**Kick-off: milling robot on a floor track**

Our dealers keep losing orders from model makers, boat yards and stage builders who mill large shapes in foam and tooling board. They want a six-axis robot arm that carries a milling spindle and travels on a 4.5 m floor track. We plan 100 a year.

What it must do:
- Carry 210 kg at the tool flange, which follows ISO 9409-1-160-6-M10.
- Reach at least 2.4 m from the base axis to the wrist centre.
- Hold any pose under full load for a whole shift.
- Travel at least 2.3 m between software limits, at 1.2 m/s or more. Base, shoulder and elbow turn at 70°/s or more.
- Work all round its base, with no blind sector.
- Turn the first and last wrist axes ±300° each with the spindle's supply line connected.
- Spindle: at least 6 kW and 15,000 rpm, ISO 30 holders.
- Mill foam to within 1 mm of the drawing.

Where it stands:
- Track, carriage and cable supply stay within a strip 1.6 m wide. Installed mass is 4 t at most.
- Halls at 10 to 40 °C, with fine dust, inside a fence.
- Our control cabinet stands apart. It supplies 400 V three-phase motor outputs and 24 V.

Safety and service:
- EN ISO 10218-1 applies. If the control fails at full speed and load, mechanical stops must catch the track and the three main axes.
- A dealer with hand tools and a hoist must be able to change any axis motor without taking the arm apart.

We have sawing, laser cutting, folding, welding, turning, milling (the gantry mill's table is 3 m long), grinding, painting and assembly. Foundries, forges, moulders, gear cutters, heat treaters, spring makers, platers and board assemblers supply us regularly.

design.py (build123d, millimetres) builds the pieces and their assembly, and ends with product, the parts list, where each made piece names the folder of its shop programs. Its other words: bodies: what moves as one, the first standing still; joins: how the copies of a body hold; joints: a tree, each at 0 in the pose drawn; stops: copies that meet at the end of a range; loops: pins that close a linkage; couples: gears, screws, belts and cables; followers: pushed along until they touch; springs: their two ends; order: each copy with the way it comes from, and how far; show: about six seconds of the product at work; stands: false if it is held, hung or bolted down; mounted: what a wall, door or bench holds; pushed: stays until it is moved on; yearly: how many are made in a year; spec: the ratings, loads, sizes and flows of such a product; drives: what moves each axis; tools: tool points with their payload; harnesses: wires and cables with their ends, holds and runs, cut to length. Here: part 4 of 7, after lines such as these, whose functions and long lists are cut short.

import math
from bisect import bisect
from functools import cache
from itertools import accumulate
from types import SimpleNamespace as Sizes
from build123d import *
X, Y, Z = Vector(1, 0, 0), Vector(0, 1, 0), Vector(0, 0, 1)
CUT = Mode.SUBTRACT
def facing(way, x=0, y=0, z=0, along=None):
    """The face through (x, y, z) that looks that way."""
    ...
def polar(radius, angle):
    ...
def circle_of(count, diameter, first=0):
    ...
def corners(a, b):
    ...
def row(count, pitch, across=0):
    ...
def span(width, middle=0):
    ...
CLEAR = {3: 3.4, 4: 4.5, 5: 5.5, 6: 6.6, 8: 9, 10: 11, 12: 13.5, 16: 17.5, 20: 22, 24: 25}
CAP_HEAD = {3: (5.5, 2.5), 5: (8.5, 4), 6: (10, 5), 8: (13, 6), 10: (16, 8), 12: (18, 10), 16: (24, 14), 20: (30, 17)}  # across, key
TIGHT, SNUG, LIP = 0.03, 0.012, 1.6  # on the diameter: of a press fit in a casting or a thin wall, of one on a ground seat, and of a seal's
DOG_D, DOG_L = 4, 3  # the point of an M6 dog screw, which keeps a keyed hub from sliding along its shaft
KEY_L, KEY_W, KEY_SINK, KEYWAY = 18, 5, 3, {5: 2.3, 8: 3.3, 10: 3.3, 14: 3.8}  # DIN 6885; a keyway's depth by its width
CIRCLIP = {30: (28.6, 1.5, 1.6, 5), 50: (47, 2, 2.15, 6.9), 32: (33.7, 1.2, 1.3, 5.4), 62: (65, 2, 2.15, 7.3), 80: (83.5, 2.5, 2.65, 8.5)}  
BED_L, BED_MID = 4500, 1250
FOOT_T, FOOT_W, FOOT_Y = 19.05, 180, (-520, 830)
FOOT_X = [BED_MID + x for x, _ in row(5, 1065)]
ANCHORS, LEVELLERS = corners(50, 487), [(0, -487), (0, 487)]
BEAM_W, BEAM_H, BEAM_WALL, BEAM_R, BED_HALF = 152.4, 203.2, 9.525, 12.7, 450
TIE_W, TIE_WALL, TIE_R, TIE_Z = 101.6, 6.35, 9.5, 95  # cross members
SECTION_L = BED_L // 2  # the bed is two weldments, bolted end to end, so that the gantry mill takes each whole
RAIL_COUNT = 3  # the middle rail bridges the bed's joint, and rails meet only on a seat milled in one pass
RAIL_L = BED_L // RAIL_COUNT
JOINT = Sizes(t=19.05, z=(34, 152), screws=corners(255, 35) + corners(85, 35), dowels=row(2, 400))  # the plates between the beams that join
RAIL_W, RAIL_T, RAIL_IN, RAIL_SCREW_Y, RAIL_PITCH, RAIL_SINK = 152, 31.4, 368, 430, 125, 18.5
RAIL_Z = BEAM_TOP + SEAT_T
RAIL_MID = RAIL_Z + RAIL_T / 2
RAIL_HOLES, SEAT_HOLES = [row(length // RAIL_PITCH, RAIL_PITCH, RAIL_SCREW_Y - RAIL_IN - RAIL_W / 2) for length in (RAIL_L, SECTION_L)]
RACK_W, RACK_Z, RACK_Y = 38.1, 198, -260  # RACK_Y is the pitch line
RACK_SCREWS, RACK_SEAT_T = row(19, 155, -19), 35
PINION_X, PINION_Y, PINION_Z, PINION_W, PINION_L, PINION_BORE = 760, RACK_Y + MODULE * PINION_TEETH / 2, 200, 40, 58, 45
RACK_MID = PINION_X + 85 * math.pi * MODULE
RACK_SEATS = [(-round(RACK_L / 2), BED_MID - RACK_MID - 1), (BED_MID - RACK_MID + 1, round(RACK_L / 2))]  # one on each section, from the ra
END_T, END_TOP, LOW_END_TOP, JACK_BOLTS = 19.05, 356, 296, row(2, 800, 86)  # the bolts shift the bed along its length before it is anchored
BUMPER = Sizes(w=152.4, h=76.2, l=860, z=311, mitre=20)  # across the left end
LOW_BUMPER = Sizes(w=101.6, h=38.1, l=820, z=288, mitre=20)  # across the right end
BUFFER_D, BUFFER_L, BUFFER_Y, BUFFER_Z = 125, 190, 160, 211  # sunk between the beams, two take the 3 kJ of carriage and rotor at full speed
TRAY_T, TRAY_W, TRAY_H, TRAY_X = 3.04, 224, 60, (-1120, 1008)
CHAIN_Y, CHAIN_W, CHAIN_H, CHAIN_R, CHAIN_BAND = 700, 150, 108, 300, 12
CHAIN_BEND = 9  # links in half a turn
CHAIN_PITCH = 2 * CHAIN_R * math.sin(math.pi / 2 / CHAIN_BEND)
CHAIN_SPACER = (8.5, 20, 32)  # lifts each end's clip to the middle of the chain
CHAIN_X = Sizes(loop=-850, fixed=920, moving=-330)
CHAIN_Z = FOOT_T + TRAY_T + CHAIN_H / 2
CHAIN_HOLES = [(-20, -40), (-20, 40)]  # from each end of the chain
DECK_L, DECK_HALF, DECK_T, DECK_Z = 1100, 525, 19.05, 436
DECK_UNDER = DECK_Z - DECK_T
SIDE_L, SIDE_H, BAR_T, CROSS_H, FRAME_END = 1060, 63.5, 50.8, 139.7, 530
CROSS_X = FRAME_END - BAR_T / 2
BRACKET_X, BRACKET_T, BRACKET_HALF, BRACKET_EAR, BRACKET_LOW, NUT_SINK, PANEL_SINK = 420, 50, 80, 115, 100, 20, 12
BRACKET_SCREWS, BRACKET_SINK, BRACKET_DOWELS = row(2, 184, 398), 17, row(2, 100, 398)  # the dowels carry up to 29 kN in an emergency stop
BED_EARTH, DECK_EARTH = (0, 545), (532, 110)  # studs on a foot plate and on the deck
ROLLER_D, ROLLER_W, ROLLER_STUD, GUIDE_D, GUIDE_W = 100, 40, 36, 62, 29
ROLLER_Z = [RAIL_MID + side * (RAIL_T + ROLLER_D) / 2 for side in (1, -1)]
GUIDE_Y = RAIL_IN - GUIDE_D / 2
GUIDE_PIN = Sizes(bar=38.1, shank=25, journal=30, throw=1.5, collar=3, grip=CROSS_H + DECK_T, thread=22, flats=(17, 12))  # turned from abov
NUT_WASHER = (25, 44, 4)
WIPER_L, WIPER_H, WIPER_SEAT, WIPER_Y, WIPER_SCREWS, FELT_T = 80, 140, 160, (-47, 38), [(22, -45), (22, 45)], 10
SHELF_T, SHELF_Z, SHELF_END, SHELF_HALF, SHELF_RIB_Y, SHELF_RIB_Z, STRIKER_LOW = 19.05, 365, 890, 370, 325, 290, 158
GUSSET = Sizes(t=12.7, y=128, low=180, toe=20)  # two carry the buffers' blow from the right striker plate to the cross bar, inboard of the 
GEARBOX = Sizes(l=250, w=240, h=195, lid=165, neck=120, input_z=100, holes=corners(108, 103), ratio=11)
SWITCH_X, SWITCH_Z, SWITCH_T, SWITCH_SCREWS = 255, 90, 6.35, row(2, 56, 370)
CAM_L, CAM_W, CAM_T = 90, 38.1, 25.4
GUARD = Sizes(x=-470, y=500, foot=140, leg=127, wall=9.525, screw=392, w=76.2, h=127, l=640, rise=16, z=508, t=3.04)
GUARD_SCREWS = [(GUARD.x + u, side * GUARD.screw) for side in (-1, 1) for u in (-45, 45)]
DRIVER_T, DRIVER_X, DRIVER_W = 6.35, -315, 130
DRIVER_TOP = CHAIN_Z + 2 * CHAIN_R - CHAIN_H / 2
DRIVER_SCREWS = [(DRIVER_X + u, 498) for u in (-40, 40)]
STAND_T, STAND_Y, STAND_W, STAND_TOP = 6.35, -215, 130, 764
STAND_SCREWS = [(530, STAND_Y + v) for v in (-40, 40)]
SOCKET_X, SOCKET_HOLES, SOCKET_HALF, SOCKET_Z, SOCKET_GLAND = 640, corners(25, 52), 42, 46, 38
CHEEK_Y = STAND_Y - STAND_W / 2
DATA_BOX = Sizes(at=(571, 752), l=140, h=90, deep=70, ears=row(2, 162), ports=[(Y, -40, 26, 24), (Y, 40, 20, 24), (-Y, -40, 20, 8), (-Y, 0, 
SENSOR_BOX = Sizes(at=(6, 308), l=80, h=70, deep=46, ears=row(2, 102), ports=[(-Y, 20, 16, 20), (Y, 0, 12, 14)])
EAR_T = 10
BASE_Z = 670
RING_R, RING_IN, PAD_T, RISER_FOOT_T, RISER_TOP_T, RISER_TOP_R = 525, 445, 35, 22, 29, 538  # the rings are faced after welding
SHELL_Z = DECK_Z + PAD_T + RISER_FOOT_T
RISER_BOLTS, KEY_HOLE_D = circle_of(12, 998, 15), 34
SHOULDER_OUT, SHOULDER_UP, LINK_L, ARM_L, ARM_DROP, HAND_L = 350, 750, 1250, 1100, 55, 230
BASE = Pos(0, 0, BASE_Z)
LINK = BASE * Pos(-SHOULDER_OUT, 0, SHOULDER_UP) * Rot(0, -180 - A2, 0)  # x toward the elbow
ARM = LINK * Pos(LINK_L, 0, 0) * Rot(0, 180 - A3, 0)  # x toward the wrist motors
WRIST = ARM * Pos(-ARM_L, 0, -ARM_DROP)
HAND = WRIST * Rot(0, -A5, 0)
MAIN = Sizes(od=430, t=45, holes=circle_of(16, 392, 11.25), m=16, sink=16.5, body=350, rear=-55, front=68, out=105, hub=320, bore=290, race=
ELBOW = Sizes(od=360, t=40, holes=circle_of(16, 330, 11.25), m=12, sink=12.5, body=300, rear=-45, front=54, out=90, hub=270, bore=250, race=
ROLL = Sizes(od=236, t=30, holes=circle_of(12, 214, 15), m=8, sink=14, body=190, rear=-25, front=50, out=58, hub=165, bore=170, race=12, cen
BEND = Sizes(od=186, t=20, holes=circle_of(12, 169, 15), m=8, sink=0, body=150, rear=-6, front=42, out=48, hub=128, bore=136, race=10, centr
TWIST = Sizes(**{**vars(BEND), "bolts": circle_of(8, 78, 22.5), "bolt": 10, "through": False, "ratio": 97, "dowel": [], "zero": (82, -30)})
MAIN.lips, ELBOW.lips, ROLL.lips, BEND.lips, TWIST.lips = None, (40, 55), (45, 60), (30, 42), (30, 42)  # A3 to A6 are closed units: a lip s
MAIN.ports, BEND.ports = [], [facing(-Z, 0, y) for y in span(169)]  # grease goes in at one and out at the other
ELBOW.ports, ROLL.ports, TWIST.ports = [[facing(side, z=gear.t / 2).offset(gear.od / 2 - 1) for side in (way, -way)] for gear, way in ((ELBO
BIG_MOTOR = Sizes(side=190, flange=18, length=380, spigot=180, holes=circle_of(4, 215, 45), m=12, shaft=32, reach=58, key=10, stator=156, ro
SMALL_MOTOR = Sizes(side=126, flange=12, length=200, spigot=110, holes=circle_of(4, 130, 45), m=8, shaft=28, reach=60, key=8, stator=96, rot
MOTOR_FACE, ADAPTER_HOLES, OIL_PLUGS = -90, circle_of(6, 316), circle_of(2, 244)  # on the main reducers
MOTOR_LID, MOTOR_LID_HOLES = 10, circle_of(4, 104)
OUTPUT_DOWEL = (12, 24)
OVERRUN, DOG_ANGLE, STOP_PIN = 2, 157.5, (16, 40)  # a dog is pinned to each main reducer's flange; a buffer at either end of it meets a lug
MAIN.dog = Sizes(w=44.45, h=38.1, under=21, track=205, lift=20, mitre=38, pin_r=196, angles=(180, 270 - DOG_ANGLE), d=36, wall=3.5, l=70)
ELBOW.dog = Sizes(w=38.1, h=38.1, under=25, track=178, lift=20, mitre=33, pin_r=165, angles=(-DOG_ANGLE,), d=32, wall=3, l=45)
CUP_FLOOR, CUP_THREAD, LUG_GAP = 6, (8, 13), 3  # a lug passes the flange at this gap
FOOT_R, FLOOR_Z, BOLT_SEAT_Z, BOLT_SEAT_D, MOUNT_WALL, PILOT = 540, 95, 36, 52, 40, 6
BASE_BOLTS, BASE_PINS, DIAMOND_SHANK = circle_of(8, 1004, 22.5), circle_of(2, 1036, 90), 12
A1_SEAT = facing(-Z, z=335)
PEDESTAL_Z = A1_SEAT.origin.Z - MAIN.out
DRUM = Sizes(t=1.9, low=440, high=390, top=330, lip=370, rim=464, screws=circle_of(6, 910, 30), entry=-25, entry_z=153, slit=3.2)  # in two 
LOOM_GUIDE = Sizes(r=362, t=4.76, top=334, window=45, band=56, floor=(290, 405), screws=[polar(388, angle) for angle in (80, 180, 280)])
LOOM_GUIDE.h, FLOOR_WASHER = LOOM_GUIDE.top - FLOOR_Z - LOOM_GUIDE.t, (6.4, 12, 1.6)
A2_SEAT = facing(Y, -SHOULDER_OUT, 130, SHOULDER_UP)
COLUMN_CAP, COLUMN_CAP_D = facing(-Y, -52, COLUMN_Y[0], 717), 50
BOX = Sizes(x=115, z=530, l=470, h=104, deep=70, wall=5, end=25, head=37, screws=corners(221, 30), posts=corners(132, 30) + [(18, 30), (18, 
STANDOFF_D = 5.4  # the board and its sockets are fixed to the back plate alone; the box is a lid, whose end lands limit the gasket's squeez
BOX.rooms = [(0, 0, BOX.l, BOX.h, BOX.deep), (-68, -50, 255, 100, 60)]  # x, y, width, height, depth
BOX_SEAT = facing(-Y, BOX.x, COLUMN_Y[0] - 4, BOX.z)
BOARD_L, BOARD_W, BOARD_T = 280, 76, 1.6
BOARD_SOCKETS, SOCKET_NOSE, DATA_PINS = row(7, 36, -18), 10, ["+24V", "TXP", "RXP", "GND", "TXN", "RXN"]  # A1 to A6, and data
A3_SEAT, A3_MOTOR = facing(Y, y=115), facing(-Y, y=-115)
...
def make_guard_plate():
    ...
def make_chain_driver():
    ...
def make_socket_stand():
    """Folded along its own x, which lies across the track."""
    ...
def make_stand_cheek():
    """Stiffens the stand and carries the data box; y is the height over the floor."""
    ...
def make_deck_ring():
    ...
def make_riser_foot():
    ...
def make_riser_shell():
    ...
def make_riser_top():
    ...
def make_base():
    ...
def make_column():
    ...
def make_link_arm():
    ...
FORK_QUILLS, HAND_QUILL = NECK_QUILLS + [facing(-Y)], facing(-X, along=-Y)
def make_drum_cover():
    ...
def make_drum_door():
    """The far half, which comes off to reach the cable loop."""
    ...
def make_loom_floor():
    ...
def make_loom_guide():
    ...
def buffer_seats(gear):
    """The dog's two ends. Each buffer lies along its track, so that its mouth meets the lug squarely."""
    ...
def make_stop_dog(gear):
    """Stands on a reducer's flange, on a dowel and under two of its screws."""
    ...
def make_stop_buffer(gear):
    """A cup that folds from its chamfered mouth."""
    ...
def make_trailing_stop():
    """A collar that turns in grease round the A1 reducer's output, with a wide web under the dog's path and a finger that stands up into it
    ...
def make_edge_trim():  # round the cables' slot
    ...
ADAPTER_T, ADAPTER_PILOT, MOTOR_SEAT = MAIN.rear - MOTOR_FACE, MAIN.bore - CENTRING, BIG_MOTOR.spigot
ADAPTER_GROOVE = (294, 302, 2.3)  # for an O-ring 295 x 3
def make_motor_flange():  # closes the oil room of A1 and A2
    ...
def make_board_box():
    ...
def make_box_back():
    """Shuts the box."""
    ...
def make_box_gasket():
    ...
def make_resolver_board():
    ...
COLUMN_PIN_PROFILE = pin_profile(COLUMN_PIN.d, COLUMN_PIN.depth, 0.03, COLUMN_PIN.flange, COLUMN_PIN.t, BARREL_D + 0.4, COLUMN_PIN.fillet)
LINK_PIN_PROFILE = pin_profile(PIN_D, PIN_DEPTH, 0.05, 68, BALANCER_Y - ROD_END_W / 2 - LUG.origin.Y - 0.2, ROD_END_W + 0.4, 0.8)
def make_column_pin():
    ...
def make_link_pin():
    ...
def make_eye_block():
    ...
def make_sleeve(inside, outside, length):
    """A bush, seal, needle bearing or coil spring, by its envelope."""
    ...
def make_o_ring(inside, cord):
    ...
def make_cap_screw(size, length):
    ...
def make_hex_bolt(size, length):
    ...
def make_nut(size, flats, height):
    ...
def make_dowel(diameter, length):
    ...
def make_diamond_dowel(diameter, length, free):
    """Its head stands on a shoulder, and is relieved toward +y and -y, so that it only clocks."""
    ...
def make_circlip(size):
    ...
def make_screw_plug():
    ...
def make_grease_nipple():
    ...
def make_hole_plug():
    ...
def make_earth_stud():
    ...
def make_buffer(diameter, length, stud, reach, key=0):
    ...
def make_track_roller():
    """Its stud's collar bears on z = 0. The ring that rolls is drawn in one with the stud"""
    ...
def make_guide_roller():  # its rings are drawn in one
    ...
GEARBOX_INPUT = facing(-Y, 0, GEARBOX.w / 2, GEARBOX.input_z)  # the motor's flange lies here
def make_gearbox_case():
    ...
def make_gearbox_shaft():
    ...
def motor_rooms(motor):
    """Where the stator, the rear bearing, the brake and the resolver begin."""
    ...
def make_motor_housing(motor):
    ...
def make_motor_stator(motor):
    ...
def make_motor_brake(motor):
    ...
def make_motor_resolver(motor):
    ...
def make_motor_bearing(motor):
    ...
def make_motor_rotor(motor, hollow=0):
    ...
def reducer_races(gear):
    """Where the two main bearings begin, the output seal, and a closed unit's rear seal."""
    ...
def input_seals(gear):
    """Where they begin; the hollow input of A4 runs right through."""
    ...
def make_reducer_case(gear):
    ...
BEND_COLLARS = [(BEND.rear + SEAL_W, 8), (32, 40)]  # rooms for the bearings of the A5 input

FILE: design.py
def make_reducer_output(gear):
    first, second = reducer_races(gear)[:2]
    back = facing(-Z, z=gear.rear + (0 if gear.lips else 5))
    with BuildPart() as carrier:
        rod(gear.bore - 2 * gear.race - 0.06, back.origin.Z, gear.out)
        rod(gear.bore - 2, first + gear.race + 0.05, second - 0.05)  # the cycloid discs' envelope
        rod(gear.hub - gear.play, gear.front + 1, gear.out)
        rod(gear.centre, back.origin.Z, gear.out - (0 if gear is ROLL else 15), mode=CUT)
        for start in input_seals(gear) if gear.lips else []:
            rod(gear.lips[1], start, start + SEAL_W, mode=CUT)
        if gear is BEND:
            for low, high in BEND_COLLARS:
                rod(gear.centre + 8, low, high, mode=CUT)
        if gear is MAIN:
            bore(top(gear.out), 16, 20)  # oil drain
        if gear.through:
            drill(top(gear.out), gear.dowel, OUTPUT_DOWEL[0], OUTPUT_DOWEL[1] / 2 + 1)
            drill(back, gear.bolts, CLEAR[gear.bolt], gear.out - gear.rear)
            drill(back, gear.bolts, CAP_HEAD[gear.bolt][0] + 1, gear.bolt + 6)
        else:
            drill(top(gear.out), gear.bolts, gear.bolt, 2 * gear.bolt)
    return carrier.part


def make_main_bearing(gear):
    return make_sleeve(gear.bore - 2 * gear.race, gear.bore, gear.race)


def make_output_seal(gear):
    return make_sleeve(gear.bore - 2 * gear.race - LIP, gear.bore, 6)


def make_lip_seal(inside, outside, width=SEAL_W):
    return make_sleeve(inside - LIP, outside, width)


def make_input_gear(gear, length):
    """Keyed on the motor's shaft, measured from the motor's flange; its teeth, which are not drawn, pass inside the seal's lip."""
    shank = gear.centre / 2 - 1
    with BuildPart() as pinion:
        rod(52, 4, 66)
        turned([(0, 66), (shank, 66), (shank, length - 40), (shank - 1.5, length - 35), (shank - 1.5, length), (0, length)])
        rod(BIG_MOTOR.shaft, 0, BIG_MOTOR.reach + 2, mode=CUT)
        keyway(BIG_MOTOR.shaft, BIG_MOTOR.key, 0, BIG_MOTOR.reach + 2)
        bore(top(length), CLEAR[10], length)
    return pinion.part


ROLL_SOCKET = ARM_L + A4_SEAT.origin.X - SHAFT_X[4][0]
ROLL_DOG = facing(-Y, 0, -32, ROLL_SOCKET - SOCKET_DOG)


def make_roll_input():
    floor, mouth = ROLL_SOCKET + 1, ROLL_SOCKET - SOCKET_L
    with BuildPart() as shaft:
        turned([(18, ROLL.out), (18, mouth), (32, mouth), (32, floor + 4), (ROLL.lips[0] / 2, floor + 4), (ROLL.lips[0] / 2, ROLL.out)])
        hub_spline(SHAFT_D[4][0], mouth, floor)
        bore(ROLL_DOG, 6, 10)
    return shaft.part


def make_bend_input():
    """Measured from the wrist centre, like a cross shaft."""
    front, rear = A5_SEAT.origin.Y - BEND_COLLARS[1][0], A5_SEAT.origin.Y - BEND_COLLARS[0][1]
    with BuildPart() as shaft:
        rod(BEND.lips[0], front - 4, QUILL.top)
        for low, high in ((front - 4, front - 0.1), (rear + 0.1, rear + 4)):
            rod(BEND.centre + 7, low, high)
        rod(QUILL.shaft + 0.02, QUILL.top, QUILL.end)
        keyway(QUILL.shaft, KEY_W, *span(KEY_L, QUILL.keys[1]), Mode.ADD)
        bore(PULLEY_DOG, DOG_D, DOG_L, 1)
    return shaft.part


def make_twist_input():
    with BuildPart() as shaft:
        rod(TWIST.centre - 1, QUILL.top + 2, 180)
        rod(QUILL.shaft, QUILL.top, QUILL.end + 2, mode=CUT)
        keyway(QUILL.shaft, KEY_W, QUILL.top, QUILL.end + 2)
    return shaft.part


def make_bevel_gear(hole, splined=False):
    """A mitre gear with its apex at the origin and a tooth toward +x. It runs in oil."""
    module, lean, small, tip = BEVEL.module, math.sqrt(0.5), 1 - BEVEL.face, BEVEL.tip / 2
    cone = module * BEVEL.teeth / 2 / lean
    back = [((cone + h) * lean, (cone - h) * lean) for h in (module, -1.25 * module)]  # tip and root, as (radius, height)
    flank = [(BEVEL.back * (cone + h) / (cone - h), half_tooth(cone + h, module, BEVEL.teeth / lean, 0.15) / lean) for h in (-1.25 * module, -0.6 * module, 0, 0.55 * module, 1.05 * module)]
    tooth = [(r, -a) for r, a in flank] + flank[::-1]
    rim = [Vector(*polar(r, a + 360 * k / BEVEL.teeth), BEVEL.back) for k in range(BEVEL.teeth) for r, a in tooth]
    with BuildPart() as gear:
        turned([(0, BEVEL.front), (small * back[1][0], BEVEL.front), (small * back[0][0], small * back[0][1]), (tip, tip * back[0][1] / back[0][0]), (tip, sum(back[0]) - tip), (back[1][0] - 1, back[1][1] + 1), (0, back[1][1] + 1)])
        add(Solid.make_loft([Wire.make_polygon([p * f for p in rim]) for f in (0.3, 1)], ruled=True), mode=Mode.INTERSECT)
        rod(hole + 14, back[1][1], BEVEL.back - 2)
        rod(hole + (8 if splined else 5), BEVEL.back - 2, BEVEL.back)
        if splined:
            hub_spline(hole, BEVEL.back, 0)
        else:
            bore(top(BEVEL.back), hole, BEVEL.back)
            keyway(hole, KEY_W, 0, BEVEL.back)
            bore(facing(Y, 0, 20, BEVEL.screw), 6, 20)
    return gear.part


def belt_grooves(teeth, low, high, plane=Plane.XY):
    rod(5.4, low, high, plane, circle_of(teeth, 2 * PULLEY_R[teeth] - 1.4), CUT)


def make_pulley(teeth, hole, key, hub, flanges=2, screw=None, dish=0):
    """HTD 8M, on z = 0, with its hub (diameter, length) below; without a key it is splined. A belt slides onto one that has no upper flange."""
    radius, (across, length) = PULLEY_R[teeth], hub
    with BuildPart() as pulley:
        rod(2 * radius, 0, PULLEY_W)
        belt_grooves(teeth, 1.5, PULLEY_W - 1.5 * (flanges - 1))
        for z in (0, PULLEY_W - 1.5)[:flanges]:
            rod(2 * radius + 6, z, z + 1.5)
        rod(across, -length, 0)
        if key:
            bore(top(PULLEY_W), hole, PULLEY_W + length)
            keyway(hole, key, -length, PULLEY_W)
        else:
            hub_spline(hole, -length, PULLEY_W)
        if screw:
            bore(facing(Y, 0, radius, screw), 6, radius)
        if dish:
            bore(top(PULLEY_W), hole + 16, dish)
    return pulley.part


def belt_runs(wheels, lift):
    """The ends of the straight runs round wheels (middle, radius), so far outside them."""
    runs = []
    for (a, r), (b, s) in zip(wheels, wheels[1:] + wheels[:1]):
        out = (b - a).normalized().rotate(Axis.Z, -math.degrees(math.acos((r - s) / (b - a).length)))
        runs.append((a + out * (r + lift), b + out * (s + lift)))
    return runs


def make_belt(teeth, distance, roller=None):
    """Its teeth are drawn on the free runs only"""
    wheels = [(Vector(x, 0), PULLEY_R[teeth]) for x in (0, distance)]
    if roller:
        wheels.append((Vector(*roller) + X * TENSIONER.throw, TENSIONER.r))
    with BuildPart() as belt:
        with BuildSketch(top((PULLEY_W - BELT_W) / 2)):
            for lift, mode in ((BELT_BACK, Mode.ADD), (0, CUT)):
                runs = belt_runs(wheels, lift)
                with BuildLine():
                    for (start, end), (following, _) in zip(runs, runs[1:] + runs[:1]):
                        Line(start, end)
                        TangentArc(end, following, tangent=end - start)
                make_face(mode=mode)
            for start, end in belt_runs(wheels, 2 - BELT_TOOTH):
                places = [Plane(start, end - start, Z).location * Pos(s, 0) for s in range(0, int((end - start).length) - 4, BELT_PITCH)]
                with Locations(*[place for place in places if all(abs(place.position.X - middle.X) > 20 or (place.position - middle).length > radius + 10 for middle, radius in wheels)]):
                    Rectangle(4.4, 4)
        extrude(amount=BELT_W, dir=Z)
    return belt.part


def make_tension_roller():
    """Its screw stands at the origin. The ring that rolls is drawn in one with the eccentric"""
    with BuildPart() as roller:
        rod(2 * TENSIONER.r, 2, PULLEY_W, points=[(TENSIONER.throw, 0)])
        belt_grooves(IDLER_TEETH, 2, PULLEY_W, facing(Z, TENSIONER.throw))
        rod(30, 0, 2, points=[(TENSIONER.throw, 0)])
        with Locations(top(PULLEY_W)):
            CounterBoreHole(CLEAR[8] / 2, 7.5, PULLEY_W - TENSIONER.seat)
    return roller.part


def make_rod_end():
    with BuildPart() as end:
        rod(112, -15, 15, facing(X))
        rod(62, *span(ROD_END_W), facing(X))
        turned([(0, 40), (14, 40), (26, 62), (26, ROD_Z[0]), (0, ROD_Z[0])])
        for way in (X, -X):
            seat(facing(way).offset(ROD_END_W / 2), PIN_D, ROD_END_W)
        bore(top(ROD_Z[0]), 30, 46)
    return end.part


def make_gas_vessel():
    with BuildPart() as vessel:
        turned([(5, -18), (12, -18), (12, 0), (20, 0), (20, 12), (46, 14, 10), (46, 380, 24), (0, 380), (0, 372), (40, 372, 18), (40, 22, 6), (5, 22)])
        hexagon(19, top(380), 14)
    return vessel.part


def make_pipe_union():
    with BuildPart() as union:
        rod(16, -12, 30)
        hexagon(22, Plane.XY, 8)
        hexagon(22, top(14), 16)
        bore(top(30), PIPE_D, 22)
        bore(top(30), 9, 42)
    return union.part


def make_gauge():
    with BuildPart() as gauge:
        turned([(0, -12), (8, -12), (8, 12), (31.5, 12), (31.5, 40, 3), (0, 40)])
        hexagon(22, Plane.XY, 12)
    return gauge.part


def make_clip(diameter):
    """A rubber-lined P-clip round a bundle along x; its screw stands at the origin."""
    middle = facing(X, 0, diameter / 2 + 14, diameter / 2 + CLIP_T)
    with BuildPart() as clip:
        rod(diameter + 2 * CLIP_T, -12, 12, middle)
        slab((-12, 12), (-10, middle.origin.Y), Plane.XY, CLIP_T)
        rod(diameter, -12, 12, middle, mode=CUT)
        bore(top(CLIP_T), CLEAR[8], CLIP_T)
    return clip.part


def make_hose_holder(foot=HOLDER_FOOT, tilt=0):
    """A split holder round the hose along x, on a foot with one thread."""
    with BuildPart() as ring:
        half = [(TOOL_HOSE_D / 2, 22), (43, 45), (50, 45), (50, 36), (45, 28), (45, 16), (53, 16)]
        turned(half + [(r, -z) for r, z in half[::-1]], facing(X))
        slab(span(24), span(20), top(48), 18, 3)
        slab(span(32), span(128), top(-12), 24, 6)
        ears = [(0, y) for y in span(114)]
        rod(CAP_HEAD[6][0], 12, 18, points=ears)  # the heads of its two screws
        for _, y in ears:
            hexagon(CAP_HEAD[6][1], facing(Z, 0, y, 18), -3, CUT)
            slab(span(100), span(30, y), top(-0.75), 1.5, mode=CUT)  # the seam between its halves
    with BuildPart() as holder:
        add(Pos(0, 0, foot) * Rot(0, tilt, 0) * ring.part)
        prism([(-20, 0), (20, 0), *[((p := Vector(u, 0, -38).rotate(Axis.Y, tilt)).X, foot + p.Z) for u in (20, -20)]], facing(-Y, y=28), 56)
        bore(facing(-Z), 16, 22)
    return holder.part


def make_shoulder_screw():
    (across, high), shank = LEG_PIVOT.head, LEG_PIVOT.d / 2 - 0.02
    with BuildPart() as screw:
        turned([(0, high), (across / 2 - 1, high), (across / 2, high - 1), (across / 2, 0), (shank, 0), (shank, -LEG_PIVOT.l), (0, -LEG_PIVOT.l)])
        rod(16, -LEG_PIVOT.l - LEG_PIVOT.thread, -LEG_PIVOT.l)
        hexagon(10, top(high), -8, CUT)
    return screw.part


def make_spring_post():
    """The spring's hook goes through its eye."""
    with BuildPart() as post:
        rod(LEG_SPRING.post, -7.5, LEG_SPRING.lift + 6)
        hexagon(13, Plane.XY, 5)
        rod(4, *span(LEG_SPRING.post + 2), facing(Y, z=LEG_SPRING.lift), mode=CUT)
    return post.part


def make_hose_fitting():
    with BuildPart() as fitting:
        turned([(HOSE_D / 2, -22), (37.5, -22), (37.5, 0), (45, 0), (45, 5), (40, 5), (40, 14), (HOSE_D / 2, 14)])
    return fitting.part


def make_board_socket():
    """Stands on the board, and seals against the box's back. Its solder pins are left out"""
    mouth = BOX.board + SOCKET_NOSE
    with BuildPart() as socket:
        turned([(0, 0), (7, 0), (7, BOX.board - 3), (10, BOX.board - 3), (10, BOX.board), (8, BOX.board), (8, mouth), (6, mouth), (6, mouth - 9), (4.2, mouth - 9), (4.2, mouth), (0, mouth)])
    return socket.part


def make_standoff():
    """Its head, which is clinched flush into the sheet, is left out"""
    with BuildPart() as standoff:
        rod(STANDOFF_D, 0, BOX.back + BOX.board)
        bore(top(BOX.back + BOX.board), 3, 8)
    return standoff.part


def make_proximity_switch():
    with BuildPart() as switch:
        rod(18, -52, 0)
        hexagon(24, Plane.XY, 5)
        rod(16, 5, 16)
    return switch.part


def chain_links(pivots, width, lowest=0):
    """At each pivot, its pin and the round end of a side plate; between two pivots, a pair of crossbars."""
    for a, b in zip(pivots, pivots[1:]):
        link = Plane(a, b - a, (b - a).cross(Y))
        with Locations(*[link.location * Pos(CHAIN_PITCH / 2, 0, z) for z in span(CHAIN_H - 22) if link.from_local_coords((CHAIN_PITCH / 2, 0, z)).Z > lowest]):
            Box(34, width - 2, 8)
        for way in (Y, -Y):
            side = Plane(a + way * width / 2, b - a, way)
            sector(CHAIN_H / 2 + 1, CHAIN_H / 2 + 6, -85, 85, side, -4, mode=CUT)
            turned(groove(15, 19, 0, -3), side, CUT)


def chain_pivots(end, height):
    return [Vector(CHAIN_X.loop + k * CHAIN_PITCH, 0, height) for k in range(int((end - CHAIN_X.loop) / CHAIN_PITCH) + 1)]


def chain_end(x, z, width):
    slab((x - 40, x), span(width - 2), top(z), 6)
    drill(facing(Z, x, 0, z + 6), CHAIN_HOLES, CLEAR[8], 6)


def make_chain_run():
    """The links of the energy chain that lie in the tray. The chain is drawn as a fixed and a moving part"""
    width = CHAIN_W - 2 * CHAIN_BAND - 0.2
    with BuildPart() as chain:
        for y in span(width - CHAIN_BAND):
            slab((CHAIN_X.loop, CHAIN_X.fixed), span(CHAIN_BAND, y), top(CHAIN_Z - CHAIN_H / 2), CHAIN_H)
        chain_links(chain_pivots(CHAIN_X.fixed, CHAIN_Z), width)
        chain_end(CHAIN_X.fixed, CHAIN_Z - CHAIN_H / 2, width)
    return chain.part


def make_chain_loop():
    """The bend and the upper run of the energy chain."""
    middle, (inner, outer) = CHAIN_Z + CHAIN_R, span(CHAIN_H, CHAIN_R)
    sides = [[(CHAIN_X.loop + 70, 0.2 - r), (CHAIN_X.loop - r, 0.2 - r, r - 1), (CHAIN_X.loop - r, r, r - 1), (CHAIN_X.moving, r)] for r in (outer, inner)]
    bend = [Vector(CHAIN_X.loop + x, 0, middle + z) for k in range(CHAIN_BEND) for x, z in [polar(CHAIN_R, 270 - 180 * k / CHAIN_BEND)]]
    with BuildPart() as chain:
        for y in span(CHAIN_W - CHAIN_BAND):
            prism(sides[0] + sides[1][::-1], facing(-Y, 0, y + CHAIN_BAND / 2, middle), CHAIN_BAND)
        chain_links(bend + chain_pivots(CHAIN_X.moving, middle + CHAIN_R), CHAIN_W, CHAIN_Z + LOOM_D)  # without the crossbars that lie in the tray
        chain_end(CHAIN_X.moving, DRIVER_TOP, CHAIN_W)
    return chain.part


def make_base_socket():
    """The angled housing of a modular heavy-duty connector, with its mouth toward +x and two locking levers; the arm's cables leave by its conduit gland."""
    gland = facing(-X, -SOCKET_HALF, 0, SOCKET_Z)
    with BuildPart() as housing:
        slab(span(2 * SOCKET_HALF), span(120), Plane.XY, 6, 5)
        slab(span(2 * SOCKET_HALF), span(88), Plane.XY, 2 * SOCKET_Z, 6)
        chamfer(housing.faces().sort_by(Axis.Z)[-1].edges(), 4)
        drill(top(6), SOCKET_HOLES, CLEAR[6], 6)
        hexagon(76, gland, 12)
        turned([(0, 12), (36, 12), (36, SOCKET_GLAND, 3), (0, SOCKET_GLAND)], gland)
        for way in (Y, -Y):
            lever = facing(way, 0, 44 * way.Y, SOCKET_Z)
            slab(span(22), span(64), lever, 3, 8)
            rod(12, 3, 6, lever)
    return housing.part


def box_ports(box):
    """The faces on which a junction box's sockets and glands stand."""
    return [Plane(way * box.h / 2 + Z.cross(way) * along + Z * (box.deep / 2), Z, way) for way, along, _, _ in box.ports]


def make_junction_box(box):
    """With its lid, lid screws, mounting ears, socket and glands. Its terminals are"""
    with BuildPart() as case:
        for low, high, inset in ((0, box.deep - 9, 0), (box.deep - 9, box.deep - 8, 1), (box.deep - 8, box.deep, 0)):
            slab(span(box.l - 2 * inset), span(box.h - 2 * inset), top(low), high - low, 7 - inset)
        chamfer(case.faces().sort_by(Axis.Z)[-1].edges(), 2)
        rod(8, box.deep, box.deep + 2, points=corners(box.l / 2 - 9, box.h / 2 - 9))
        slot(Plane.XY, box.l + 42, 22, EAR_T, Mode.ADD)
        drill(top(EAR_T), box.ears, CLEAR[6], EAR_T)
        for face, (_, _, across, length) in zip(box_ports(box), box.ports):
            hexagon(across + 4, face, 5)
            rod(across, 5, length, face)
    return case.part


def make_spindle():
    with BuildPart() as spindle:
        slab(span(SPINDLE.side), span(SPINDLE.side), top(SPINDLE.low), SPINDLE.high - SPINDLE.low, 10)
        for way in (Y, -Y):
            for x, _ in row(4, 22):
                slab(span(5, x), span(220), facing(way, z=50).offset(SPINDLE.side / 2), -3, mode=CUT)
        rod(60.06, SPINDLE.low, 180, mode=CUT)
        rod(92, -60, 140, mode=CUT)
        drill(facing(X, SPINDLE.side / 2), SADDLE_SCREWS, 10, 20)
    return spindle.part


def make_spindle_cap():
    with BuildPart() as cap:
        turned([(0, SPINDLE.high), (67, SPINDLE.high), (67, SPINDLE.cap, 22), (14, SPINDLE.cap), (14, SPINDLE.cap + 10), (0, SPINDLE.cap + 10)])
    return cap.part


def make_spindle_nose():
    with BuildPart() as nose:
        turned([(30.03, SPINDLE.low), (56, SPINDLE.low), (56, SPINDLE.low - 25), (38, SPINDLE.nose), (30.03, SPINDLE.nose)])
    return nose.part


def make_spindle_shaft():
    """With its ISO 30 shrink-fit chuck."""
    with BuildPart() as shaft:
        turned([(0, 178), (30, 178), (30, 139.9), (45, 139.9), (45, -59.9), (30, -59.9), (30, SPINDLE.nose - 12), (20, SPINDLE.nose - 14), (20, -200), (25, -200), (25, -222), (10, -222), (10, -175), (0, -175)])
    return shaft.part


def make_cutter():
    with BuildPart() as cutter:
        turned([(0, SPINDLE.tip), (10, SPINDLE.tip, 9), (10, -175), (0, -175)])
        rod(11, SPINDLE.tip, SPINDLE.tip + 120, points=circle_of(2, 18), mode=CUT)
    return cutter.part


# ---- Where the units sit
def at(places, piece):
    return [place * piece for place in places]


def beside(z_way, x_way, x=0, y=0, z=0):
    return facing(z_way, x, y, z, x_way).location


FLIP = Rot(180, 0, 0)
SIDES = [Rot(0, 0, 180), Rot(0, 0, 0)]  # near, far; or left, right
BED_SIDES = [Pos(BED_MID, 0, 0) * turn for turn in SIDES]
FEET = [Pos(x, 0, 0) for x in FOOT_X]
BUMPERS = [side * Pos((BED_L + bumper.w) / 2 + END_T, 0, bumper.z) * Rot(0, 0, -90) for side, bumper in zip(BED_SIDES, (BUMPER, LOW_BUMPER))]
SECTIONS = [side * Pos(x, 0, 0) for side in BED_SIDES for x in span(SECTION_L)]  # near side right and left, far side left and right
JOINT_PLATES = [side * facing(X, z=sum(JOINT.z) / 2).location for side in BED_SIDES]
RAILS = [side * Pos(x, RAIL_IN + RAIL_W / 2, RAIL_Z) for side in BED_SIDES for x, _ in row(RAIL_COUNT, RAIL_L)]
RACKS = Pos(RACK_MID, RACK_Y, RACK_Z)
TRAYS = [Pos(x - FOOT_X[0], CHAIN_Y, FOOT_T) for x in FOOT_X[:4:2]]
CHAIN_SPACERS = at(CHAIN_CLIPS, Pos(0, 0, -CHAIN_SPACER[2]))
FLANKS = [turn * beside(Y, -X, y=DECK_HALF) for turn in SIDES]
BRACKETS = [flank * Pos(x, 0, 0) for flank in FLANKS for x in span(2 * BRACKET_X)]
WIPERS = [bracket * beside(way, Z, way.X * BRACKET_HALF, RAIL_MID) for bracket, way in zip(BRACKETS, (-X, X, -X, X))]

ROLLER_STUDS = [bracket * Pos(0, z, 0) for bracket in BRACKETS for z in ROLLER_Z]
GUIDE_PINS = on(top(DECK_UNDER - CROSS_H), corners(CROSS_X, GUIDE_Y))
GUIDE_ROLLERS = at(GUIDE_PINS, Pos(GUIDE_PIN.throw, 0, -GUIDE_PIN.collar))
NUT_SEATS = at(ROLLER_STUDS, Pos(0, 0, BRACKET_T - NUT_SINK)) + at(GUIDE_PINS, Pos(0, 0, GUIDE_PIN.grip))
SWITCH = FLANKS[0] * Pos(SWITCH_X, 0, 0)
GEARBOX_AT = Pos(PINION_X, PINION_Y, SHELF_Z)
PINION = Pos(PINION_X, PINION_Y, PINION_Z) * Rot(0, 0, -90)
GUARD_AT = Pos(GUARD.x + 55, 0, GUARD.z) * Rot(0, GUARD.rise, 0)
GUARD_PLATE = GUARD_AT * Pos(110 - GUARD.l, 0, GUARD.h / 2) * Rot(0, 0, -90)
EARTH_STUDS = [Pos(FOOT_X[-1], 0, FOOT_T) * Pos(*BED_EARTH), Pos(*DECK_EARTH, DECK_Z)]
SOCKET = Pos(SOCKET_X, STAND_Y, STAND_TOP)
CHEEK = facing(-Y, y=CHEEK_Y).location
DATA_BOX_AT, SENSOR_BOX_AT = CHEEK * Pos(*DATA_BOX.at, STAND_T), SWITCH * Pos(*SENSOR_BOX.at, SWITCH_T)
DRUM_AT = BASE * Rot(0, 0, DRUM.entry)
MAIN_GEARS = [BASE * A1_SEAT.location, BASE * A2_SEAT.location * Rot(0, 0, 90)]
ADAPTERS = [gear * Pos(0, 0, MOTOR_FACE) for gear in MAIN_GEARS]
A3_GEAR, A4_GEAR, A5_GEAR, A6_GEAR = ARM * A3_SEAT.location, ARM * A4_SEAT.location, WRIST * A5_SEAT.location, HAND * A6_SEAT.location
A2_OUTPUT, A3_OUTPUT = [LINK * facing(Y, hub.x, hub.face - hub.gear.out).location for hub in LINK_HUBS]
A5_OUTPUT = HAND * A5_SEAT.location
GREASE_PORTS = [place * port.location for place, gear in ((A3_GEAR, ELBOW), (A4_GEAR, ROLL), (A5_GEAR, BEND), (A6_GEAR, TWIST)) for port in gear.ports]
DOGS = [MAIN_GEARS[0] * Rot(0, 0, 180), *at([BASE * A2_SEAT.location, A3_GEAR], Rot(0, 0, -DOG_ANGLE))]
DOG_FEET = [(dog * Pos(0, 0, gear.t), gear) for dog, gear in zip(DOGS, (MAIN, MAIN, ELBOW))]
BUFFER_SEATS = [foot * end.location for foot, gear in DOG_FEET for end in buffer_seats(gear)]
CROWN = BASE * Pos(0, 0, PEDESTAL_Z + PILOT)
BIG_MOTORS = [ADAPTERS[0] * Rot(0, 0, -90), ADAPTERS[1] * Rot(0, 0, 180), ARM * A3_MOTOR.location * FLIP * Rot(0, 0, 180), GEARBOX_AT * GEARBOX_INPUT.location]  # A1, A2, A3, track
SMALL_MOTORS = [ARM * beside(-X, -Z, MOTOR_X, 0, offset - ARM_DROP) for offset in REAR_SPAN.values()]
PLATES = [ARM * face.location for face in MOTOR_PLATES.values()]
PLATE_SEATS = [plate * Pos(u, v, PLATE_T) for plate, holes in zip(PLATES, (SLIDE.screws, SLIDE.screws, PLATE_SCREWS)) for u, v in holes]
SHAFTS = WRIST * facing(X).location
HALF_TOOTH = Rot(0, 0, 180 / BEVEL.teeth)
QUILLS = [WRIST * quill.location for quill in FORK_QUILLS] + [HAND * HAND_QUILL.location]
CROSS_SHAFTS = [QUILLS[0] * HALF_TOOTH, QUILLS[1] * HALF_TOOTH, HAND * FORK_QUILLS[2].location * HALF_TOOTH, HAND * HAND_QUILL.location]
A5_INPUT = WRIST * facing(Y).location
PULLEY_SHAFTS = [*CROSS_SHAFTS[:3], A5_INPUT]
MOTOR_PULLEYS = [motor * Pos(0, 0, MOTOR_X - x - PULLEY_W) for motor, x in zip(SMALL_MOTORS, REAR_PULLEY_X.values())]
BARREL = BALANCER * beside(-X, Z, BLOCK_X[0])
EYE_FACES = [BALANCER * facing(way).offset(BARREL_D / 2).location for way in (-Y, Y)]
GLAND = BARREL * Pos(0, 0, BARREL_L)
MANIFOLD = BALANCER * facing(X, BLOCK_X[1]).location
PINS = [BASE * PIVOT.location, LINK * LUG.location]
WASHERS = [PINION * FLIP, PINS[0] * Pos(0, 0, COLUMN_PIN_PROFILE[-1][1]), PINS[1] * Pos(0, 0, LINK_PIN_PROFILE[-1][1])]
BOX_BACK = BASE * BOX_SEAT.location
BOX_AT = BOX_BACK * Pos(0, 0, BOX.back + BOX.squeezed)
BOARD = BOX_AT * Pos(0, 0, BOX.board) * FLIP
SOCKETS = [BOARD * Pos(u, v, BOARD_T) for u, v in BOARD_SOCKETS]
COVERS = [WRIST * facing(way).offset(FORK_HALF).location for way in (-Y, Y)]
TENSIONERS = [cover * Pos(*TENSION_AT[axis]) for cover, axis in zip(COVERS, (6, 5))]
TOOL_AT = HAND * TOOL.location
DISC_AT = TOOL_AT * Rot(0, 0, -STALK_LEAN)
SPINDLE_AT = HAND * Pos(-HAND_L - DISC_T - POST_L - SADDLE_T - SPINDLE.side / 2, 0, 0)
NEAR_SIDE = ARM * A3_MOTOR.location
LEG_AT = NEAR_SIDE * Pos(*LEG.pivot, LEG_PIVOT.l - LEG_PIVOT.play / 2) * Rot(0, 0, LEG.slope)
SPRING_POSTS = [NEAR_SIDE * Pos(foot.X, foot.Y, z) * Rot(0, 0, LEG_SPRING.slope) * turn for foot, z, turn in ((PLATE_POST, LEG_PLATE_T, Location()), (LEG_POST, LEG_PIVOT.l - LEG_PIVOT.play / 2, FLIP))]
LEG_SPRING_AT = SPRING_POSTS[0] * facing(-X, -LEG_SPRING.post / 2, 0, LEG_SPRING.lift).location
LEAD_CLIP = NEAR_SIDE * LEAD_PAD.location
HOSE_HOLDERS = [LEG_AT * Pos(x, 0, LEG.t) * Rot(0, 0, turn) for x, turn in ((0, 0), (LEG.l, LEG.guide))]
STALK_TOP = DISC_AT * beside(Y, -Z, 0, STALK_Z + STALK_L, DISC_T / 2)
HOSE_CLAMPS = dict(zip(("Hose holder-1", "Hose holder-2", "Angled hose holder-1"), [*at(HOSE_HOLDERS, Pos(0, 0, HOLDER_FOOT)), STALK_TOP * Pos(0, 0, TOOL_HOLDER.foot) * Rot(0, TOOL_HOLDER.tilt, 0)]))
LOOM_CLIPS = [*CHAIN_CLIPS, DECK_CLIP, *[BASE * clip for clip in DRUM_CLIPS]]
SLIDER_AT = ARM * RETRACTOR * facing(-X, -GUIDE_SEAT).location
CONDUIT_CLIPS = [*[BASE * clip for clip in HOSE_CLIPS], LINK * LINK_PADS[0].location]
TRUNK_CLIPS = [LINK * LINK_PADS[1].location * Rot(0, 0, -25), LINK * LINK_PADS[2].location * Rot(0, 0, -90), *[ARM * pad.location * Rot(0, 0, turn) for pad, turn in zip(ARM_CLIPS, (-90, 90, -10))]]
QUILL_BEARINGS, DRY_BEARINGS = [at(QUILLS, Pos(0, 0, z)) for z in (BEVEL.back, QUILL.seat)]  # in the oil, and outside the quill's seal
TUBE_BEARING, NEST_BEARING, NECK_BEARING, NOSE_BEARING = [SHAFTS * Pos(0, 0, z) for z in (ARM_L + ARM_BEARING_X, SHAFT_X[4][1] - BEARING[6806][2], *GEAR_BACK.values())]
SWING_BEARING = QUILLS[2] * Pos(0, 0, QUILL.nose)
WRIST_PLUGS = [place * face.location for place, faces in ((WRIST, FORK_PLUGS), (HAND, SWING_PLUGS)) for face in faces]
SET_SCREWS = at(MOTOR_PULLEYS, facing(Y, 0, SMALL_MOTOR.shaft / 2 + 6, -MOTOR_HUB[1] / 2).location)
KEYS = [shaft * key_at(QUILL.shaft, z).location for shaft in CROSS_SHAFTS for z in QUILL.keys]
KEYS += [SHAFTS * key_at(SHAFT_D[6][0], middle).location for middle, _ in A6_KEYS]
DOG_SEATS = [SHAFTS * hole.location for hole in DOG_HOLES.values()]
DOG_SEATS += at(PULLEY_SHAFTS, PULLEY_DOG.location) + at(CROSS_SHAFTS, GEAR_DOG.location)
DOG_SCREWS = [place * Pos(0, 0, 10 - DOG_L) for place in DOG_SEATS]


def around(places, points, lift=0, turn=Location()):
    """The places of a pattern of screws on each of several units."""
    return [place * Pos(u, v, lift) * turn for place in places for u, v in points]


def stacked(places, heights):
    return [place * Pos(0, 0, z) for place in places for z in heights]


if __name__ == "__main__":
    assembly = Compound(children=[
        *at(FEET, make_foot_plate()),  # Foot plate
        *at(around(FEET, LEVELLERS, 55), make_hex_bolt(20, 55)),  # Levelling bolt
        *at(around(FEET, LEVELLERS, FOOT_T), make_nut(20, 30, 18)),  # Levelling nut
        *at(around(SECTIONS, [(0, BED_HALF - BEAM_W / 2)], FOOT_T + BEAM_H / 2), make_bed_beam()),  # Bed beam
        *at([Pos(x, 0, TIE_Z) * Rot(0, 0, 90) for x in FOOT_X if x != BED_MID], make_cross_member()),  # Cross member
        *at(around(SECTIONS, [(0, RAIL_IN + RAIL_W / 2)], RAIL_Z), make_rail_seat()),  # Rail seat
        RACKS * make_rack_seat(*RACK_SEATS[1]),  # Rack seat-1
        RACKS * make_rack_seat(*RACK_SEATS[0]),  # Short rack seat-1
        JOINT_PLATES[0] * make_joint_plate(16),  # Tapped joint plate-1
        JOINT_PLATES[1] * make_joint_plate(CLEAR[16]),  # Joint plate-1
        *at(around(JOINT_PLATES[1:], JOINT.screws, JOINT.t), make_cap_screw(16, 40)),  # Joint screw
        *at(around(JOINT_PLATES[1:], JOINT.dowels, -16), make_dowel(12, 32)),  # Joint dowel
        BED_SIDES[0] * facing(X, BED_L / 2).location * make_end_plate(END_TOP),  # End plate-1
        BED_SIDES[1] * facing(X, BED_L / 2).location * make_end_plate(LOW_END_TOP, JACK_BOLTS),  # Low end plate-1
        *at(on(facing(X, BED_MID + BED_L / 2), JACK_BOLTS, 55), make_hex_bolt(20, 55)),  # Jack bolt
        *at(on(facing(X, BED_MID + BED_L / 2), JACK_BOLTS, END_T), make_nut(20, 30, 18)),  # Jack nut
        BUMPERS[0] * make_end_beam(BUMPER),  # End beam-1
        BUMPERS[1] * make_end_beam(LOW_BUMPER),  # Low end beam-1
        Pos(SWITCH_X, -BED_HALF - CAM_T / 2, SWITCH_Z) * make_reference_block(),  # Reference block-1
        *at(RAILS, make_guide_rail()),  # Guide rail
        *at(around(RAILS, RAIL_HOLES, RAIL_T - RAIL_SINK), make_cap_screw(16, 30)),  # Rail screw
        RACKS * make_rack(),  # Rack-1
        *at(around([RACKS], RACK_SCREWS, RACK_W), make_cap_screw(10, 55)),  # Rack screw
        *at([side * facing(-X, BED_L / 2, y, BUFFER_Z).location for side in BED_SIDES for y in span(2 * BUFFER_Y)], make_buffer(BUFFER_D, BUFFER_L, 12, 18)),  # End buffer
        *at(TRAYS, make_chain_tray()),  # Chain tray
        *at(around(TRAYS, TRAY_SCREWS, TRAY_T), make_cap_screw(8, 16)),  # Tray screw
        Pos(0, 0, DECK_Z) * make_deck(),  # Deck-1
        *at(FLANKS, make_side_bar()),  # Side bar
        *at(on(top(DECK_UNDER - CROSS_H), row(2, 2 * CROSS_X)), make_cross_bar()),  # Cross bar
        Pos(0, 0, SHELF_Z) * make_drive_shelf(),  # Drive shelf-1
        *at([facing(-Y, y=y).location for y in span(2 * SHELF_RIB_Y, SHELF_T / 2)], make_shelf_rib()),  # Shelf rib
        *at([facing(-Y, y=y).location for y in span(2 * GUSSET.y, GUSSET.t / 2)], make_striker_gusset()),  # Striker gusset
        *at([turn * facing(X, x).location for turn, x in zip(SIDES, (FRAME_END, SHELF_END))], make_striker_plate()),  # Striker plate
        Pos(0, 0, DECK_Z) * make_deck_ring(),  # Deck ring-1
        *at(BRACKETS, make_roller_bracket()),  # Roller bracket
        *at(around(BRACKETS, BRACKET_SCREWS, BRACKET_T - BRACKET_SINK), make_cap_screw(16, 60)),  # Bracket screw
        *at(around(FLANKS, SIDE_DOWELS, -20), make_dowel(16, 40)),  # Bracket dowel
        *at(EARTH_STUDS, make_earth_stud()),  # Earth stud
        *at(ROLLER_STUDS, make_track_roller()),  # Track roller
        *at(NUT_SEATS, make_sleeve(*NUT_WASHER)),  # Roller washer
        *at(stacked(NUT_SEATS, NUT_WASHER[2:]), make_nut(24, 36, 12)),  # Roller nut
        *at(GUIDE_PINS, make_guide_pin()),  # Guide pin
        *at(GUIDE_ROLLERS, make_guide_roller()),  # Guide roller
        *at(stacked(GUIDE_ROLLERS, [-GUIDE_W - CIRCLIP[30][1]]), make_circlip(30)),  # Guide circlip
        *at(WIPERS, make_wiper_box()),  # Wiper box
        *at(stacked(WIPERS, [WIPER_L - 5 - FELT_T]), make_wiper_felt()),  # Wiper felt
        *at(around(WIPERS, WIPER_SCREWS, WIPER_L), make_cap_screw(8, 90)),  # Wiper screw
        SWITCH * make_switch_plate(),  # Switch plate-1
        *at(around([SWITCH], SWITCH_SCREWS, SWITCH_T), make_cap_screw(10, 20)),  # Switch plate screw
        SWITCH * Pos(0, SWITCH_Z, SWITCH_T) * make_proximity_switch(),  # Reference sensor-1
        SWITCH * Pos(0, SWITCH_Z, -4) * make_nut(18, 24, 4),  # Sensor nut-1
        GEARBOX_AT * make_gearbox_case(),  # Track gearbox-1
        *at(around([GEARBOX_AT], GEARBOX.holes, GEARBOX.h - 12), make_cap_screw(12, 200)),  # Gearbox screw
        GEARBOX_AT * Rot(0, 0, -90) * make_gearbox_shaft(),  # Track gearbox output-1
        BIG_MOTORS[3] * make_input_gear(MAIN, 142),  # Track gearbox input-1
        PINION * make_pinion(),  # Pinion-1
        *at(WASHERS, make_end_washer()),  # End washer
        *at(stacked(WASHERS, [WASHER_T]), make_cap_screw(12, 25)),  # End screw
        *at([Pos(GUARD.x, 0, DECK_Z) * turn * Pos(0, -GUARD.y, 0) for turn in SIDES[::-1]], make_guard_foot()),  # Guard foot
        *at([GUARD_AT * Pos(0, y, 0) for y in span(2 * GUARD_ARM_Y)], make_guard_arm()),  # Guard arm
        GUARD_PLATE * make_guard_plate(),  # Guard plate-1
        *at(around([GUARD_PLATE], GUARD_PLATE_SCREWS, GUARD.t), make_cap_screw(6, 10)),  # Guard screw
        Location() * make_chain_driver(),  # Chain driver-1
        Rot(0, 0, -90) * make_socket_stand(),  # Socket stand-1
        *at(on(top(DECK_Z), GUARD_SCREWS, GUARD.wall) + on(top(DECK_Z), DRIVER_SCREWS + STAND_SCREWS, DRIVER_T), make_cap_screw(10, 20)),  # Deck screw
        Pos(0, CHAIN_Y, 0) * make_chain_run(),  # Energy chain run-1
        Pos(0, CHAIN_Y, 0) * make_chain_loop(),  # Energy chain loop-1
        *at(around([TRAYS[0] * Pos(CHAIN_X.fixed, 0, TRAY_T), Pos(CHAIN_X.moving, CHAIN_Y, DRIVER_TOP)], CHAIN_HOLES, 6), make_cap_screw(8, 20)),  # Anchor screw
        *at(CHAIN_SPACERS, make_sleeve(*CHAIN_SPACER)),  # Clip spacer
        *at(stacked(CHAIN_CLIPS, [CLIP_T]), make_cap_screw(8, 50)),  # Spacer screw
        *at([p * FLIP for p in around([TRAYS[0] * Pos(CHAIN_X.fixed, 0, 0), Pos(CHAIN_X.moving, CHAIN_Y, DRIVER_TOP - DRIVER_T)], CHAIN_HOLES) + [CHAIN_SPACERS[0] * Pos(0, 0, -TRAY_T), CHAIN_SPACERS[1] * Pos(0, 0, -DRIVER_T)]], make_nut(8, 13, 6.8)),  # Anchor nut
        SOCKET * make_base_socket(),  # Base socket-1
        *at(around([SOCKET], SOCKET_HOLES, 6), make_cap_screw(6, 12)),  # Socket screw
        CHEEK * make_stand_cheek(),  # Stand cheek-1
        DATA_BOX_AT * make_junction_box(DATA_BOX),  # Data box-1
        SENSOR_BOX_AT * make_junction_box(SENSOR_BOX),  # Sensor box-1
        *at(around([DATA_BOX_AT], DATA_BOX.ears, EAR_T) + around([SENSOR_BOX_AT], SENSOR_BOX.ears, EAR_T), make_cap_screw(6, 16)),  # Junction screw
        Pos(0, 0, DECK_Z + PAD_T) * make_riser_foot(),  # Riser foot-1
        Pos(0, 0, SHELL_Z) * make_riser_shell(),  # Riser shell-1
        Pos(0, 0, BASE_Z - RISER_TOP_T) * make_riser_top(),  # Riser top-1
        *at(on(top(SHELL_Z), RISER_BOLTS), make_cap_screw(20, 55)),  # Riser screw
        BASE * make_base(),  # Base-1
        BASE * Pos(*BASE_PINS[0], -24) * make_dowel(16, 40),  # Base dowel-1
        BASE * Pos(*BASE_PINS[1], -24) * make_diamond_dowel(16, 40, 16),  # Diamond dowel-1
        *at(around([BASE], BASE_BOLTS, BOLT_SEAT_Z), make_hex_bolt(24, 65)),  # Base bolt
        DRUM_AT * make_drum_cover(),  # Drum cover-1
        DRUM_AT * make_drum_door(),  # Drum door-1
        DRUM_AT * make_edge_trim(),  # Edge trim-1
        BASE * Pos(0, 0, FLOOR_Z) * make_loom_floor(),  # Loom floor-1

        BASE * Pos(0, 0, FLOOR_Z + LOOM_GUIDE.t) * make_loom_guide(),  # Loom guide-1
        *at(around([BASE], LOOM_GUIDE.screws, FLOOR_Z + LOOM_GUIDE.t), make_sleeve(*FLOOR_WASHER)),  # Floor washer
        *at(around([BASE], LOOM_GUIDE.screws, FLOOR_Z + LOOM_GUIDE.t + FLOOR_WASHER[2]), make_cap_screw(6, 16)),  # Floor screw
        *at(around([DRUM_AT], DRUM.screws, FLOOR_Z + DRUM.t), make_cap_screw(6, 8)),  # Drum screw
        BASE * make_column(),  # Rotating column-1
        BASE * COLUMN_CAP.location * make_hole_plug(),  # Column cap-1
        *at(MAIN_GEARS, make_reducer_case(MAIN)),  # Main reducer case
        *at([MAIN_GEARS[0], A2_OUTPUT], make_reducer_output(MAIN)),  # Main reducer output
        *at(stacked(MAIN_GEARS, reducer_races(MAIN)[:2]), make_main_bearing(MAIN)),  # Main reducer bearing
        *at(stacked(MAIN_GEARS, reducer_races(MAIN)[2:]), make_output_seal(MAIN)),  # Main reducer seal
        *at(BIG_MOTORS[:2], make_input_gear(MAIN, 142)),  # Main reducer input
        *at(around(DOGS[:2], MAIN.holes[1:-1], MAIN.t - MAIN.sink), make_cap_screw(16, 55)),  # Main case screw
        *at(stacked(DOGS[:2], [MAIN.t]), make_stop_dog(MAIN)),  # Stop dog
        *at(around(DOGS[:2], MAIN.holes[::15], MAIN.t + MAIN.dog.under), make_cap_screw(16, 90)),  # Stop screw
        CROWN * make_trailing_stop(),  # Trailing stop-1
        *at(BUFFER_SEATS[:4], make_stop_buffer(MAIN)),  # Stop buffer
        *at(BUFFER_SEATS[4:], make_stop_buffer(ELBOW)),  # Elbow stop buffer
        *at(stacked(BUFFER_SEATS, [CUP_FLOOR]), make_cap_screw(8, 16)),  # Buffer screw
        *at([foot * Pos(gear.dog.pin_r, 0, -STOP_PIN[1] / 2) for foot, gear in DOG_FEET], make_dowel(STOP_PIN[0] + SNUG, STOP_PIN[1])),  # Stop dowel
        *at(around([MAIN_GEARS[0], A2_OUTPUT], MAIN.bolts, MAIN.out + MOUNT_WALL) + around([A3_OUTPUT], ELBOW.bolts, ELBOW.out + MOUNT_WALL), make_cap_screw(16, 65)),  # Output screw
        *at(ADAPTERS, make_motor_flange()),  # Motor flange
        *at(stacked(ADAPTERS, [ADAPTER_T - ADAPTER_GROOVE[2] / 2]), make_o_ring(295, 3)),  # Flange O-ring
        *at(stacked(ADAPTERS, [8]), make_sleeve(52 - LIP, 72, 8)),  # Input seal
        *at(around(ADAPTERS, ADAPTER_HOLES, 0, FLIP), make_cap_screw(8, 50)),  # Motor flange screw
        *at(around(ADAPTERS, OIL_PLUGS, 0, FLIP) + stacked([MAIN_GEARS[0], A2_OUTPUT], [MAIN.out]) + WRIST_PLUGS, make_screw_plug()),  # Oil plug
        *at(BIG_MOTORS, make_motor_housing(BIG_MOTOR)),  # Main motor housing
        *at(stacked(BIG_MOTORS, motor_rooms(BIG_MOTOR)[:1]), make_motor_stator(BIG_MOTOR)),  # Main motor stator
        *at(BIG_MOTORS, make_motor_rotor(BIG_MOTOR)),  # Main motor rotor
        *at(stacked(BIG_MOTORS, [-19, motor_rooms(BIG_MOTOR)[1]]), make_motor_bearing(BIG_MOTOR)),  # Main motor bearing
        *at(stacked(BIG_MOTORS, motor_rooms(BIG_MOTOR)[2:3]), make_motor_brake(BIG_MOTOR)),  # Main motor brake
        *at(stacked(BIG_MOTORS, motor_rooms(BIG_MOTOR)[3:]), make_motor_resolver(BIG_MOTOR)),  # Main motor resolver
        *at(around(BIG_MOTORS, BIG_MOTOR.holes, -BIG_MOTOR.flange, FLIP), make_cap_screw(12, 40)),  # Main motor screw
        *at([p for k, place in enumerate(BIG_MOTORS) for p in around([place], MOTOR_LID_HOLES[k % 2 :: 2], -BIG_MOTOR.length, FLIP)], make_cap_screw(10, 20)),  # Motor lid screw
        *at(stacked([*BIG_MOTORS[:2], BIG_MOTORS[3]], [142]), make_cap_screw(10, 100)),  # Input screw
        BOX_AT * make_board_box(),  # Board box-1
        BOARD * make_resolver_board(),  # Resolver board-1
        *at(SOCKETS, make_board_socket()),  # Board socket
        *at(stacked(SOCKETS, [BOX.board + BOX.back]), make_nut(16, 19, 3)),  # Socket nut
        BOX_BACK * make_box_back(),  # Box back-1
        *at(around([BOX_BACK], BOX.posts), make_standoff()),  # Board standoff
        *at(around([BOX_BACK], BOX.fixings, BOX.back), make_cap_screw(6, 10)),  # Back screw
        BOX_AT * Pos(0, 0, -(BOX.gasket + BOX.squeezed) / 2) * make_box_gasket(),  # Box gasket-1
        *at(around([BOARD], BOX.posts, 0, FLIP) + around(COVERS, CAP_SCREWS, COVER.high + 3), make_cap_screw(3, 8)),  # Small screw
        *at(around([BOX_AT], BOX.screws, BOX.head), make_cap_screw(6, 50)),  # Box screw
        LINK * make_link_arm(),  # Link arm-1
        PINS[0] * make_column_pin(),  # Column pin-1
        *at(around(PINS[:1], COLUMN_PIN.screws, COLUMN_PIN.t - COLUMN_PIN.sink), make_cap_screw(10, 30)),  # Column pin screw
        PINS[1] * make_link_pin(),  # Link pin-1
        LINK * LUG_SCREW.location * make_cap_screw(16, 40),  # Link pin screw-1
        BALANCER * make_eye_block(),  # Eye block-1
        *at(stacked(EYE_FACES, [-EYE_SEAT - 40]), make_sleeve(COLUMN_PIN.d, BUSH_D, 40)),  # Eye bush
        *at(stacked(EYE_FACES, [-EYE_SEAT]), make_lip_seal(*EYE_SEAL)),  # Eye seal
        BALANCER * NIPPLE.location * make_grease_nipple(),  # Grease nipple-1
